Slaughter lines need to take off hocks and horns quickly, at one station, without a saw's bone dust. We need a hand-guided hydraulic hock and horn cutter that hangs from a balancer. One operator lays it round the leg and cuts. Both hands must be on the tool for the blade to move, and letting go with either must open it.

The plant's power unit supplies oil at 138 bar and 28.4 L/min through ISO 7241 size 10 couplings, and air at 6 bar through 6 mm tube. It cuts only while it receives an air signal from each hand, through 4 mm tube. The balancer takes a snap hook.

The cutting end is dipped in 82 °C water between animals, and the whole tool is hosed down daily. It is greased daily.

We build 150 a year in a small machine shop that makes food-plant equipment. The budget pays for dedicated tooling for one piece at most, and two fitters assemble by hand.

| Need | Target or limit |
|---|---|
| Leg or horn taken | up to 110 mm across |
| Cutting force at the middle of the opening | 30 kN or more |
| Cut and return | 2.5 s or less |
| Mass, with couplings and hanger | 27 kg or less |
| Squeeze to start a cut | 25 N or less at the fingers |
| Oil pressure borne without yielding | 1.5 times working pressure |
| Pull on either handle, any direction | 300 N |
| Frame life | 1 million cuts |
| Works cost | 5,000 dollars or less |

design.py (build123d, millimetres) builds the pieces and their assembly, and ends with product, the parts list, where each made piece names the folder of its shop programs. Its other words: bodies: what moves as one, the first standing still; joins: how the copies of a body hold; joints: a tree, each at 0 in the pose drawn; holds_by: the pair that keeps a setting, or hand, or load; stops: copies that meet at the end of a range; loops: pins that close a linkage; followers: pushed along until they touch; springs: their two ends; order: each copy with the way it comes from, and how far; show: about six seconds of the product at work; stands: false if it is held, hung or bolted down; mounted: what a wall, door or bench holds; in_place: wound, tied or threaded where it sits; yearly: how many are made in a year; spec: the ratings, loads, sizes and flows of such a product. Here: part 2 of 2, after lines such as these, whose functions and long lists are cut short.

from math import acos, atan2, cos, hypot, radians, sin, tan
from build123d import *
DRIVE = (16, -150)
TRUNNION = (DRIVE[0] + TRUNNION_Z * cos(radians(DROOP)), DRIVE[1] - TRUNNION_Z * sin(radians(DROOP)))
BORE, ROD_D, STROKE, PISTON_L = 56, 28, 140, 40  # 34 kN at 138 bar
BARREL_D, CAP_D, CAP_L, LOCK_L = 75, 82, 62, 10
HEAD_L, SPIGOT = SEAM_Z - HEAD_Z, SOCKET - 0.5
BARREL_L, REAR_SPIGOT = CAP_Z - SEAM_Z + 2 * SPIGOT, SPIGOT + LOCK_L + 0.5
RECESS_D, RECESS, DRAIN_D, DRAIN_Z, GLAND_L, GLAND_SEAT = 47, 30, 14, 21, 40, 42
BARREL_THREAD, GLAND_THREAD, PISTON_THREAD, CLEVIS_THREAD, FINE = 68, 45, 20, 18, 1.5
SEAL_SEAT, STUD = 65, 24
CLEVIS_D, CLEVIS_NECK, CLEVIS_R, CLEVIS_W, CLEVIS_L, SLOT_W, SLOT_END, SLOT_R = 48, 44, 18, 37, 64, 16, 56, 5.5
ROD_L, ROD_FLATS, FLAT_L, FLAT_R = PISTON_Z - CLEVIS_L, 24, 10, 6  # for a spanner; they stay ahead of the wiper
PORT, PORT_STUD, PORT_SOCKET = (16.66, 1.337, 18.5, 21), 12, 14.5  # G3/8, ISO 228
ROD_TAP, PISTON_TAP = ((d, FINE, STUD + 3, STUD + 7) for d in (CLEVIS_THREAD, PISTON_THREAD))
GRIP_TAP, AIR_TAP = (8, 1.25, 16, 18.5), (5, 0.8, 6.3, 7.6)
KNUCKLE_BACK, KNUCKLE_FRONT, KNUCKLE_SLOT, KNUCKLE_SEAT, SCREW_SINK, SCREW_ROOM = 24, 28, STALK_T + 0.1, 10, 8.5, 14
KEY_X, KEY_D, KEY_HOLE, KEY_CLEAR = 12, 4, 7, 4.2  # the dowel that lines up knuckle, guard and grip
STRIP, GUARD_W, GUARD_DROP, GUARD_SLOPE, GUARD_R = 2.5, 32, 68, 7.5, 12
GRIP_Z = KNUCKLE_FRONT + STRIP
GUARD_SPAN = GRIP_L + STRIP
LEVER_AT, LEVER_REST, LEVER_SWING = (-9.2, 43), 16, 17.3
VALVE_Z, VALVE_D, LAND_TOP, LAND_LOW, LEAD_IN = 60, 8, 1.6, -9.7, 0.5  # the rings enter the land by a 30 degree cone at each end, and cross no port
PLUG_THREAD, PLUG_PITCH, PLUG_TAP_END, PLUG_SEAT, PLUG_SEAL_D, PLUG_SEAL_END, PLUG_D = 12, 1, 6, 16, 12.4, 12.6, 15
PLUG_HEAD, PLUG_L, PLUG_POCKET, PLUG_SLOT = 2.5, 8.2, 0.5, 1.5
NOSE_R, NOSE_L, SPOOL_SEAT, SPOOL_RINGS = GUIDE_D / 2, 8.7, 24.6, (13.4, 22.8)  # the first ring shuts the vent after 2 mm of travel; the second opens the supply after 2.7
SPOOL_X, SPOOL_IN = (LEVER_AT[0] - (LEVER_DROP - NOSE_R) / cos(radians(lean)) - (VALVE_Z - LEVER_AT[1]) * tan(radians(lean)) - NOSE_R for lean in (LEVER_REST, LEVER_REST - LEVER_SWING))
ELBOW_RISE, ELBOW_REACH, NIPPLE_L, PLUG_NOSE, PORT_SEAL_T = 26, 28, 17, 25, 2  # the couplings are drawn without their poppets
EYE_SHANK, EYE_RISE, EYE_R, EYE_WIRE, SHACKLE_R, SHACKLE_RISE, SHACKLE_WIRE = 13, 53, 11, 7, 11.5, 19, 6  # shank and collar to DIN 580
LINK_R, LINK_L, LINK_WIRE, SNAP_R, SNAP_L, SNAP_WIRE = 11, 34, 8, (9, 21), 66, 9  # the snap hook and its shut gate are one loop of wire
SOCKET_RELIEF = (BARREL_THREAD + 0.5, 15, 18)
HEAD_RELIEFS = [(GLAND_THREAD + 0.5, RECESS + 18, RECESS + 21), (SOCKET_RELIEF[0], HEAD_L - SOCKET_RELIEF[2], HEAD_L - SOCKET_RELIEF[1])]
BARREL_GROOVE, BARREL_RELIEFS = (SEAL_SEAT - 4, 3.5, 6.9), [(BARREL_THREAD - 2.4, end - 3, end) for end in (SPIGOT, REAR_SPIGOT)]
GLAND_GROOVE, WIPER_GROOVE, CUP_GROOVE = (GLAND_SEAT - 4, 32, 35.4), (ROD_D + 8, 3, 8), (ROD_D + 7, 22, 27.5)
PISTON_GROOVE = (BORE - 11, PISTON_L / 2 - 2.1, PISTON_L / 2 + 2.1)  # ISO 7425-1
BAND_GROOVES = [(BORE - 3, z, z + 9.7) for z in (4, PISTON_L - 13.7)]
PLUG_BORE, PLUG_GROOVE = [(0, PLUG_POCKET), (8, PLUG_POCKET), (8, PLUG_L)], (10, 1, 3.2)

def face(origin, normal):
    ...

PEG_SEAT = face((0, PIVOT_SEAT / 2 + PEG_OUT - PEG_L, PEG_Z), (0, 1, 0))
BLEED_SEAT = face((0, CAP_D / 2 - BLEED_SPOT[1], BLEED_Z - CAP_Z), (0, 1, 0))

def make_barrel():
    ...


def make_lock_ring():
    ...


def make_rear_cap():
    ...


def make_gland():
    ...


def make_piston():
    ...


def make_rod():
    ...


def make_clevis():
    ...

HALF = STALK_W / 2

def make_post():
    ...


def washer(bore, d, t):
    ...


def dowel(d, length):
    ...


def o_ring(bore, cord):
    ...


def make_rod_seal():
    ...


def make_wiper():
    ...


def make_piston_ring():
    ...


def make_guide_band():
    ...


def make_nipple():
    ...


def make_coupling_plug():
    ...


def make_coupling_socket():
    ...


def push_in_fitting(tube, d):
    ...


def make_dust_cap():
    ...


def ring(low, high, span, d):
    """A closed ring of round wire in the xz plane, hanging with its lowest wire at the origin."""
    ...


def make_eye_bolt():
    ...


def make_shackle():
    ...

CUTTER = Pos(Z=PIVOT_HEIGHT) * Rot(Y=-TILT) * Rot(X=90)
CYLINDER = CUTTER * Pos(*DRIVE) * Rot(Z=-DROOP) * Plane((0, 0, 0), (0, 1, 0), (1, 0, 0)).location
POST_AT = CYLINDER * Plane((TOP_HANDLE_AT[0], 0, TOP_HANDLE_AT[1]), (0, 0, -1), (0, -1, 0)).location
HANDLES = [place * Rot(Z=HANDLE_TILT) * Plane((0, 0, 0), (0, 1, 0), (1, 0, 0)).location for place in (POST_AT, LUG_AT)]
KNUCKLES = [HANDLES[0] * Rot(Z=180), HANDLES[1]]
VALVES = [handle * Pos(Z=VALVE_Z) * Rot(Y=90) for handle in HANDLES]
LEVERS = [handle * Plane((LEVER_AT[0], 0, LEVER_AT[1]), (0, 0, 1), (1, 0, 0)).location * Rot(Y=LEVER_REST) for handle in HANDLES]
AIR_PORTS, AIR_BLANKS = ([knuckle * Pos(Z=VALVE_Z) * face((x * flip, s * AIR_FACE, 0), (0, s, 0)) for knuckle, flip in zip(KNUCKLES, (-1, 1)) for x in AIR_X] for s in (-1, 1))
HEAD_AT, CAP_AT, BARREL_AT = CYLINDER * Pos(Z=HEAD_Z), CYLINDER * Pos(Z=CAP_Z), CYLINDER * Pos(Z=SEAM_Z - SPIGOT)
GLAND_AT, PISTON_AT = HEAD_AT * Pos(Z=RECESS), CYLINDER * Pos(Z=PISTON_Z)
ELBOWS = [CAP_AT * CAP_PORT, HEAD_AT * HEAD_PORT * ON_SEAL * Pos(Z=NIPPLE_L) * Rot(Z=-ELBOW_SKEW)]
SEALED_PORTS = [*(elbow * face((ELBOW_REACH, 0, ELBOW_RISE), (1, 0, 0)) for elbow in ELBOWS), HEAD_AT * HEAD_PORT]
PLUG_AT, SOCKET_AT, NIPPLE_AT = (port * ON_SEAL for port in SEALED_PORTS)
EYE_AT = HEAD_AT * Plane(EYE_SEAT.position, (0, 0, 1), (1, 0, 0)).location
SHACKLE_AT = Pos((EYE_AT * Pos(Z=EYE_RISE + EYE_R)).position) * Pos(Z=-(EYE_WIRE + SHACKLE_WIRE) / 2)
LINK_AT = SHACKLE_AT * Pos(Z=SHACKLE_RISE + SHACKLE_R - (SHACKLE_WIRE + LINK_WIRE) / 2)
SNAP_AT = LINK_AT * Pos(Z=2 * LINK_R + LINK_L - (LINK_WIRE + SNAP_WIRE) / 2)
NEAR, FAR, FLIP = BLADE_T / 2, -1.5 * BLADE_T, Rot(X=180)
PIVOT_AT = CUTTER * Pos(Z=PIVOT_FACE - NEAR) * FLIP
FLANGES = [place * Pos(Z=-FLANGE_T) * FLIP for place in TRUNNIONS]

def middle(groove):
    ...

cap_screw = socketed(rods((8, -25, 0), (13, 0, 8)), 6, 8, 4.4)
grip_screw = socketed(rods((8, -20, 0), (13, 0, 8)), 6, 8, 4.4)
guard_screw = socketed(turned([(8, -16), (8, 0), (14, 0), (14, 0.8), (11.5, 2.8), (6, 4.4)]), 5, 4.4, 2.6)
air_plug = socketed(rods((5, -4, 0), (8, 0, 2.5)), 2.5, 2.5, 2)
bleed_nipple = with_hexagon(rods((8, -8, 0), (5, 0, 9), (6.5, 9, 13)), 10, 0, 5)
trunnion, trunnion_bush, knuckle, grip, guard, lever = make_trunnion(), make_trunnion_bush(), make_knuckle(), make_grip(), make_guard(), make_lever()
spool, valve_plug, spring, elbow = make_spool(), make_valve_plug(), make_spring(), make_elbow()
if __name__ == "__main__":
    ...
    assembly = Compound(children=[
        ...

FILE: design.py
        BARREL_AT * make_barrel(),  # Barrel-1
        *[BARREL_AT * end * middle(BARREL_GROOVE) * o_ring(61, 2.5) for end in (Pos(), Pos(Z=BARREL_L) * FLIP)],  # Barrel ring
        CAP_AT * Pos(Z=-LOCK_L) * Rot(Z=-30) * make_lock_ring(),  # Lock ring-1
        CAP_AT * make_rear_cap(),  # Rear cap-1
        POST_AT * make_post(),  # Post-1

        GLAND_AT * make_gland(),  # Gland-1
        GLAND_AT * middle(GLAND_GROOVE) * o_ring(38, 2.5),  # Gland ring-1
        GLAND_AT * Pos(Z=CUP_GROOVE[1]) * make_rod_seal(),  # Rod seal-1
        GLAND_AT * make_wiper(),  # Wiper-1
        PISTON_AT * make_piston(),  # Piston-1
        PISTON_AT * middle(PISTON_GROOVE) * make_piston_ring(),  # Piston ring-1
        *[PISTON_AT * middle(groove) * make_guide_band() for groove in BAND_GROOVES],  # Guide band
        CYLINDER * Pos(Z=CLEVIS_L) * make_rod(),  # Rod-1
        CYLINDER * make_clevis(),  # Clevis-1
        *[place * washer(17.3, 23.8, PORT_SEAL_T) for place in SEALED_PORTS],  # Port washer
        NIPPLE_AT * make_nipple(),  # Nipple-1
        *[place * elbow for place in ELBOWS],  # Elbow
        PLUG_AT * make_coupling_plug(),  # Coupling plug-1
        PLUG_AT * Pos(Z=PLUG_NOSE) * make_dust_cap(),  # Dust cap-1
        SOCKET_AT * make_coupling_socket(),  # Coupling socket-1
        CAP_AT * BLEED_SEAT * bleed_nipple,  # Bleed nipple-1
        *[place * knuckle for place in KNUCKLES],  # Knuckle
        *[place * face((0, KNUCKLE_SEAT, 0), (0, 1, 0)) * cap_screw for place in KNUCKLES],  # Knuckle screw
        *[place * Pos(Z=GRIP_Z) * grip for place in HANDLES],  # Grip
        *[place * Pos(Z=HALF + SCREW_SINK) * FLIP * grip_screw for place in HANDLES],  # Grip screw
        *[place * Pos(KEY_X, 0, GRIP_Z + KEY_HOLE - 17) * dowel(KEY_D, 16) for place in HANDLES],  # Grip dowel
        *[place * Pos(Z=GRIP_Z - STRIP / 2) * guard for place in HANDLES],  # Guard
        *[place * Pos(Z=GRIP_Z + GUARD_SPAN) * guard_screw for place in HANDLES],  # Guard screw
        *[place * lever for place in LEVERS],  # Lever
        *[place * face((0, -17.5, 0), (0, 1, 0)) * dowel(KEY_D, 35) for place in LEVERS],  # Lever pin
        *[place * Pos(Z=SPOOL_X) * spool for place in VALVES],  # Spool
        *[place * Pos(Z=SPOOL_X + z) * o_ring(5, 1.5) for place in VALVES for z in SPOOL_RINGS],  # Spool ring
        *[place * Pos(Z=SPOOL_X + SPOOL_SEAT) * spring for place in VALVES],  # Spring
        *[place * Pos(Z=PLUG_SEAT) * FLIP * valve_plug for place in VALVES],  # Valve plug
        *[place * Pos(Z=PLUG_SEAT) * FLIP * middle(PLUG_GROOVE) * o_ring(10, 1.5) for place in VALVES],  # Plug ring
        *[place * push_in_fitting(6, 9.8) for place in AIR_PORTS[::2]],  # Supply fitting
        *[place * push_in_fitting(4, 8) for place in AIR_PORTS[1::2]],  # Air fitting
        *[place * air_plug for place in AIR_BLANKS],  # Air plug
        EYE_AT * make_eye_bolt(),  # Eye bolt-1
        SHACKLE_AT * make_shackle(),  # Shackle-1
        LINK_AT * Rot(Z=90) * ring(LINK_R, LINK_R, LINK_L, LINK_WIRE),  # Link-1
        SNAP_AT * ring(*SNAP_R, SNAP_L, SNAP_WIRE),  # Snap hook-1
    ])


def at(frame, *point):
    return list((frame * Pos(*point)).position)


def way(frame, *direction):
    return list((frame * Pos(*direction)).position - frame.position)


def made(folder, material="stainless steel 304", finish="polished stainless steel", **more):
    return {"folder": folder, "material": material, "finish": finish, **more}


def bought(name, finish="stainless steel", material="stainless steel 316", **more):
    return {"bought": name, "finish": finish, "material": material, **more}


def thread(male, d, pitch, start, end):
    return {"male": male, "d": d, "pitch": pitch, "from": [0, 0, start], "to": [0, 0, end]}


def put(copies, frame=None, direction=(0, 0, 1), travel=60):
    return {"put": copies.split(", "), **({"from": way(frame, *direction), "travel": travel} if frame else {})}


def group(name, *steps):
    return {"group": name, "steps": list(steps)}


def handle_steps(n):
    handle, knuckle, valve, ports = HANDLES[n - 1], KNUCKLES[n - 1], VALVES[n - 1], (2 * n - 1, 2 * n)
    return group(
        f"handle {n}",
        group(f"spool {n}", put(f"Spool-{n}"), *(put(f"Spool ring-{k}", valve, travel=30) for k in ports)),
        group(f"plug {n}", put(f"Valve plug-{n}"), put(f"Plug ring-{n}", valve, BACK, 12)),
        put(f"Grip-{n}"), put(f"@spool {n}", valve, BACK), put(f"Lever-{n}", handle, (-1, 0, 0)), put(f"Lever pin-{n}", handle, (0, 1, 0)),
        put(f"Spring-{n}", valve), put(f"@plug {n}", valve),
        put(f"Supply fitting-{n}, Air fitting-{n}", knuckle, (0, -1, 0)), put("Air plug-%d, Air plug-%d" % ports, knuckle, (0, 1, 0)),
        put(f"Guard-{n}", handle, (0, 1, 0)), put(f"Grip dowel-{n}", handle, BACK), put(f"Knuckle-{n}", handle, BACK),
        put(f"Grip screw-{n}", handle, BACK, 80), put(f"Guard screw-{n}", handle))


def copies(name, *numbers):
    return [f"{name}-{n}" for n in numbers]


def handle_copies(n):
    names = "Knuckle", "Knuckle screw", "Grip", "Grip screw", "Grip dowel", "Guard", "Guard screw", "Lever pin", "Spring", "Valve plug", "Plug ring", "Supply fitting", "Air fitting"
    return [f"{name}-{n}" for name in names] + copies("Air plug", 2 * n - 1, 2 * n)


BACK, ACROSS = (0, 0, -1), way(CUTTER, 0, 0, 1)
HARD, BRONZE, ALUMINIUM, RUBBER = ("stainless steel 420", "ground stainless steel"), ("phosphor bronze", "bronze"), ("aluminium 6061-T6", "polished aluminium"), ("black rubber", "rubber NBR")
HARD_RUBBER = "black rubber", "rubber NBR 90 Shore A"  # the static oil rings have no back-up rings
HANGER = "hanger set, 140 kg: long swivel eye bolt M8 x 13, shackle, link and snap hook"
G38, M5 = thread(True, *PORT[:2], 0, -PORT_STUD), thread(True, *AIR_TAP[:2], 0, -4)
SIDES = [(1, "top", "cylinder"), (2, "side", "jaw")]
SPOOL_TRAVEL = SPOOL_IN - SPOOL_X

product = {
    "name": "Hydraulic hock and horn cutter",
    "yearly": 150,
    "pieces": {
        "Hook": made("hook", *HARD), "Blade": made("blade", *HARD), "Fork": made("fork"), "Lug": made("lug"), "Post": made("post"),
        "Pivot pin": made("pivot_pin", *HARD), "Drive pin": made("drive_pin", *HARD), "Trunnion": made("trunnion", *HARD),
        "Pivot bush": made("pivot_bush", *BRONZE), "Drive bush": made("drive_bush", *BRONZE), "Trunnion bush": made("trunnion_bush", *BRONZE), "Shim": made("shim", *BRONZE),
        "Cylinder head": made("cylinder_head", threads=[thread(False, GLAND_THREAD, FINE, RECESS, HEAD_RELIEFS[0][1]), thread(False, BARREL_THREAD, FINE, HEAD_L, HEAD_RELIEFS[1][2])]),
        "Barrel": made("barrel", threads=[thread(True, BARREL_THREAD, FINE, 14, BARREL_RELIEFS[0][1]), thread(True, BARREL_THREAD, FINE, BARREL_L - 14, BARREL_L - BARREL_RELIEFS[1][1])]),
        "Lock ring": made("lock_ring", threads=[thread(False, BARREL_THREAD, FINE, 0, LOCK_L)]),
        "Rear cap": made("rear_cap", threads=[thread(False, BARREL_THREAD, FINE, 0, SOCKET_RELIEF[1])]),
        "Gland": made("gland", *BRONZE, threads=[thread(True, GLAND_THREAD, FINE, 0, 18)]),
        "Piston": made("piston", ALUMINIUM[0], "aluminium", threads=[thread(False, PISTON_THREAD, FINE, 0, PISTON_TAP[2])]),
        "Rod": made("rod", finish="chrome", threads=[thread(False, CLEVIS_THREAD, FINE, 0, ROD_TAP[2]), thread(True, PISTON_THREAD, FINE, ROD_L + 3, ROD_L + STUD)]),
        "Clevis": made("clevis", threads=[thread(True, CLEVIS_THREAD, FINE, CLEVIS_L + 3, CLEVIS_L + STUD)]),
        "Grip": made("grip", *ALUMINIUM, threads=[{"male": False, "d": PLUG_THREAD, "pitch": PLUG_PITCH, "from": [PLUG_SEAL_END, 0, VALVE_Z - GRIP_Z], "to": [PLUG_TAP_END, 0, VALVE_Z - GRIP_Z]}]),
        "Knuckle": made("knuckle", *ALUMINIUM), "Guard": made("guard"), "Lever": made("lever"),
        "Spool": made("spool", *HARD), "Spring": made("spring", "stainless spring steel 301", "stainless steel"),
        "Valve plug": made("valve_plug", "stainless steel 303", threads=[thread(True, PLUG_THREAD, PLUG_PITCH, PLUG_GROOVE[2], PLUG_L)]),
        "Bracket bolt": bought("hexagon fit bolt DIN 609 M14 x 60, A4-80", threads=[thread(True, 14, 2, -36, -60)]),
        "Bracket washer": bought("ISO7089 M14"), "Bracket nut": bought("ISO7040 M14"), "Dowel": bought("hardened dowel ISO 8734 12 x 35", material="stainless steel 420"),
        "Pivot washer": bought("ISO7089 M24"), "Pivot nut": bought("ISO10511 M24x1.5"), "Trunnion screw": bought("ISO10642 M6x16"),
        "Knuckle screw": bought("ISO4762 M8x25"), "Grip screw": bought("ISO4762 M8x20"), "Guard screw": bought("ISO7380 M8x16"),
        "Grip dowel": bought("ISO2338 4x16"), "Lever pin": bought("ISO2338 4x35"),
        "Pivot peg": bought("coiled spring pin ISO 8748 6 x 12", material="stainless steel 420"), "Cross pin": bought("coiled spring pin ISO 8750 5 x 35", material="stainless steel 420"),
        "Barrel ring": bought("ORING 61x2.5", *HARD_RUBBER), "Gland ring": bought("ORING 38x2.5", *HARD_RUBBER),
        "Spool ring": bought("ORING 5x1.5", *RUBBER), "Plug ring": bought("ORING 10x1.5", *RUBBER),
        "Piston ring": bought("double-acting piston seal 56 x 45 x 4.2, polyurethane ring on an NBR energiser, 250 bar", *RUBBER),
        "Guide band": bought("guide strip 9.5 x 1.5, bronze-filled PTFE, cut for a 56 bore", "brown plastic", "PTFE", flexible=True),
        "Rod seal": bought("U-cup rod seal 28 x 35 x 5, 250 bar", *RUBBER), "Wiper": bought("rod wiper 28 x 36 x 5/8, ISO 6195 type A", *RUBBER),
        "Port washer": bought("bonded sealing washer G3/8, stainless with an NBR lip, 250 bar"),
        "Grease nipple": bought("flush grease nipple M6 x 1", threads=[thread(True, 6, 1, 0, -6)]),
        "Bleed nipple": bought("bleed valve M8 x 1 with sealing ring, 250 bar", threads=[thread(True, 8, 1, 0, -8)]),
        "Elbow": bought("adjustable elbow G3/8 male to female, with sealing ring and lock nut to ISO 1179-3, 250 bar",
                        threads=[G38, {**G38, "male": False, "from": [ELBOW_REACH, 0, ELBOW_RISE], "to": [ELBOW_REACH - PORT_SOCKET, 0, ELBOW_RISE]}]),
        "Nipple": bought("extension nipple G3/8 male to female, 250 bar", threads=[G38, thread(False, *PORT[:2], NIPPLE_L, NIPPLE_L - PORT_SOCKET)]),
        "Coupling plug": bought("quick coupling plug ISO 7241 size 10, G3/8, 250 bar", threads=[G38]),
        "Coupling socket": bought("quick coupling socket ISO 7241 size 10, G3/8, 250 bar", threads=[G38]),
        "Dust cap": bought("dust cap for a size 10 coupling plug", "#c0182e plastic", "TPE"),
        "Supply fitting": bought("push-in fitting M5 with sealing ring, for 6 mm tube, 10 bar", threads=[M5]),
        "Air fitting": bought("push-in fitting M5 with sealing ring, for 4 mm tube, 10 bar", threads=[M5]),
        "Air plug": bought("blanking plug M5 with sealing ring, 10 bar", threads=[M5]),
        "Eye bolt": bought(HANGER, threads=[thread(True, 8, 1.25, 0, -EYE_SHANK)]), "Shackle": bought(HANGER), "Link": bought(HANGER), "Snap hook": bought(HANGER),
    },
    "bodies": {
        "cylinder": ["Cylinder head-1"],
        "jaw": ["Hook-1", "Fork-1", "Lug-1", "Pivot pin-1", "Pivot peg-1", "Shim-1", "Pivot washer-1", "Pivot nut-1", *copies("Grease nipple", 1, 3, 4), *copies("Trunnion screw", *range(1, 7)),
                *(f"{name}-{n}" for name in ("Bracket bolt", "Bracket washer", "Bracket nut", "Dowel", "Trunnion") for n in (1, 2)), *handle_copies(2)],
        "blade": ["Blade-1", "Pivot bush-1", "Drive bush-1"],
        "ram": ["Rod-1", "Piston-1", "Piston ring-1", *copies("Guide band", 1, 2), "Clevis-1", "Drive pin-1", "Cross pin-1", "Grease nipple-2"],
        **{f"{side} lever": [f"Lever-{n}"] for n, side, _ in SIDES},
        **{f"{side} spool": [f"Spool-{n}", f"Spool ring-{2 * n - 1}", f"Spool ring-{2 * n}"] for n, side, _ in SIDES},
    },
    "joins": [  # threads without a lock nut or a sealing ring under the head also take thread locker, as do the lever pins; it is no join here
        ["Lug-1", "Fork-1", "weld"], ["Post-1", "Rear cap-1", "weld"],  # TIG fillets all round; the beads are left out
        ["Pivot bush-1", "Blade-1", "press"], ["Drive bush-1", "Blade-1", "press"], ["Dust cap-1", "Coupling plug-1", "press"],
        ["Pivot peg-1", "Pivot pin-1", "press"], ["Cross pin-1", "Drive pin-1", "press"], ["Cross pin-1", "Clevis-1", "press"],
        *([f"{a}-{n}", b.format(n), "press"] for n in (1, 2) for a, b in (("Trunnion bush", "Cylinder head-1"), ("Dowel", "Fork-1"), ("Lever pin", "Grip-{}"), ("Grip dowel", "Grip-{}"))),
        ["Shackle-1", "Eye bolt-1", "linked"], ["Link-1", "Shackle-1", "linked"], ["Snap hook-1", "Link-1", "linked"],
    ],
    "joints": [
        {"name": "stroke", "type": "slide", "on": "cylinder", "moves": "ram", "at": at(PISTON_AT, 0, 0, 0), "axis": way(CYLINDER, *BACK), "range": [0, STROKE], "holds_by": "load"},
        # Neither turns all round: the stroke leads rock from -1 to 12 degrees and cut from 0 to 56, and its stops are theirs
        {"name": "rock", "type": "hinge", "on": "cylinder", "moves": "jaw", "at": at(CUTTER, *TRUNNION), "axis": ACROSS},
        {"name": "cut", "type": "hinge", "on": "jaw", "moves": "blade", "at": at(CUTTER, 0, 0), "axis": way(CUTTER, *BACK)},
        *({"name": f"{side} trigger", "type": "hinge", "on": body, "moves": f"{side} lever", "at": at(LEVERS[n - 1], 0, 0), "axis": way(LEVERS[n - 1], 0, -1, 0),
           "range": [0, LEVER_SWING], "holds_by": "hand"} for n, side, body in SIDES),
        *({"name": f"{side} valve", "type": "slide", "on": body, "moves": f"{side} spool", "at": at(VALVES[n - 1], 0, 0), "axis": way(VALVES[n - 1], 0, 0, 1),
           "range": [0, SPOOL_TRAVEL]} for n, side, body in SIDES),
    ],
    "loops": [{"between": ["ram", "blade"], "at": at(CUTTER, *DRIVE), "axis": ACROSS}],
    "stops": [{"joint": "stroke", "at": 0, "between": ["Piston-1", "Rear cap-1"]}, {"joint": "stroke", "at": STROKE, "between": ["Piston-1", "Cylinder head-1"]},
              *({"joint": f"{side} trigger", "at": end, "between": [f"Lever-{n}", f"Grip-{n}"]} for n, side, _ in SIDES for end in (0, LEVER_SWING))],
    "followers": [{"joint": f"{side} valve", "between": [f"Spool-{n}", f"Lever-{n}"], "toward": -1} for n, side, _ in SIDES],
    "springs": [{"copy": f"Spring-{n}", "from": [f"{side} spool", at(VALVES[n - 1], 0, 0, SPOOL_X + SPOOL_SEAT)], "to": [body, at(VALVES[n - 1], 0, 0, PLUG_SEAT - PLUG_POCKET)]} for n, side, body in SIDES],
    "order": [
        group("frame", put("Fork-1"), put("Lug-1", CUTTER), put("Dowel-1, Dowel-2", CUTTER)),
        group("cap", put("Rear cap-1"), put("Post-1", CYLINDER, (1, 0, 0))),
        group("gland", put("Gland-1"), put("Rod seal-1", CYLINDER), put("Wiper-1", CYLINDER, BACK), put("Gland ring-1", CYLINDER)),
        group("ram", put("Piston-1"), put("Piston ring-1", CYLINDER), {**put("Guide band-1, Guide band-2"), "in_place": "wound"}, put("Rod-1", CYLINDER, BACK)),
        group("barrel", put("Barrel-1"), put("Lock ring-1", CYLINDER), put("Barrel ring-1", CYLINDER, BACK), put("Barrel ring-2", CYLINDER)),
        group("blade", put("Blade-1"), put("Pivot bush-1, Drive bush-1", CUTTER)),
        group("pivot", put("Pivot pin-1"), put("Pivot peg-1", PIVOT_AT * PEG_SEAT), put("Grease nipple-1", CUTTER)),
        handle_steps(1), handle_steps(2),
        put("Cylinder head-1"), put("Trunnion bush-1", CUTTER), put("Trunnion bush-2", CUTTER, BACK), put("@gland", CYLINDER, BACK, 90),
        put("@barrel", CYLINDER), put("@ram", CYLINDER, travel=300), put("Clevis-1", CYLINDER, BACK), put("@cap", CYLINDER),
        put("Elbow-1", ELBOWS[0]), put("Port washer-1", PLUG_AT), put("Coupling plug-1", PLUG_AT), put("Dust cap-1", PLUG_AT), put("Bleed nipple-1", CUTTER),
        put("Port washer-3", NIPPLE_AT), put("Nipple-1", NIPPLE_AT), put("Elbow-2", ELBOWS[1]), put("Port washer-2", SOCKET_AT), put("Coupling socket-1", SOCKET_AT),
        put("@frame", CUTTER, (0, 1, 0), 120),
        *(put(names, flange) for n, flange in enumerate(FLANGES) for names in (f"Trunnion-{n + 1}", ", ".join(copies("Trunnion screw", *range(3 * n + 1, 3 * n + 4))), f"Grease nipple-{n + 3}")),
        put("Hook-1", CUTTER, BACK), put("Bracket bolt-1, Bracket bolt-2", CUTTER), put("Bracket washer-1, Bracket washer-2", CUTTER, BACK), put("Bracket nut-1, Bracket nut-2", CUTTER, BACK),
        put("@blade", CUTTER, (-1, 0, 0), 300), put("Shim-1", CUTTER), put("@pivot", CUTTER, travel=90), put("Pivot washer-1", CUTTER, BACK), put("Pivot nut-1", CUTTER, BACK),
        put("Drive pin-1", CUTTER), put("Cross pin-1", CYLINDER, (-1, 0, 0)), put("Grease nipple-2", CUTTER),
        *(step for n in (1, 2) for step in (put(f"@handle {n}", HANDLES[n - 1]), put(f"Knuckle screw-{n}", KNUCKLES[n - 1], (0, 1, 0)))),
        put("Eye bolt-1, Shackle-1, Link-1, Snap hook-1", EYE_AT),  # the eye is screwed in first, and the rest shackled to it
    ],
    "show": [{"move": {"top trigger": LEVER_SWING, "side trigger": LEVER_SWING}, "seconds": 0.8}, {"move": {"stroke": STROKE}, "seconds": 2},
             {"move": {"top trigger": 0, "side trigger": 0}, "seconds": 0.8}, {"move": {"stroke": 0}, "seconds": 2}],
    "stands": False,
    "mounted": ["Snap hook-1"],
    "spec": {
        "grams": 24500,
        "mates": [["Rear cap-1", "G3/8"], ["Cylinder head-1", "G3/8"]],
        "loads": [{"in": name, "bar": 138} for name in ("Barrel-1", "Cylinder head-1", "Rear cap-1")] + [{"joint": "stroke", "newtons": 34000}],
        "work": [{"drive": "stroke", "by": "fluid", "out": "cut", "travel": 56, "newtons": 3500000, "rated": 34000}],
        "flows": [{"of": "air", "bar": 6, "in": at(AIR_PORTS[2 * n - 2], 0, 0, -5), "out": at(AIR_PORTS[2 * n - 1], 0, 0, -5),
                   "open": {f"{side} trigger": LEVER_SWING, f"{side} valve": SPOOL_TRAVEL}, "shut": {f"{side} trigger": 0}, "bore": 2} for n, side, _ in SIDES],
    },
}
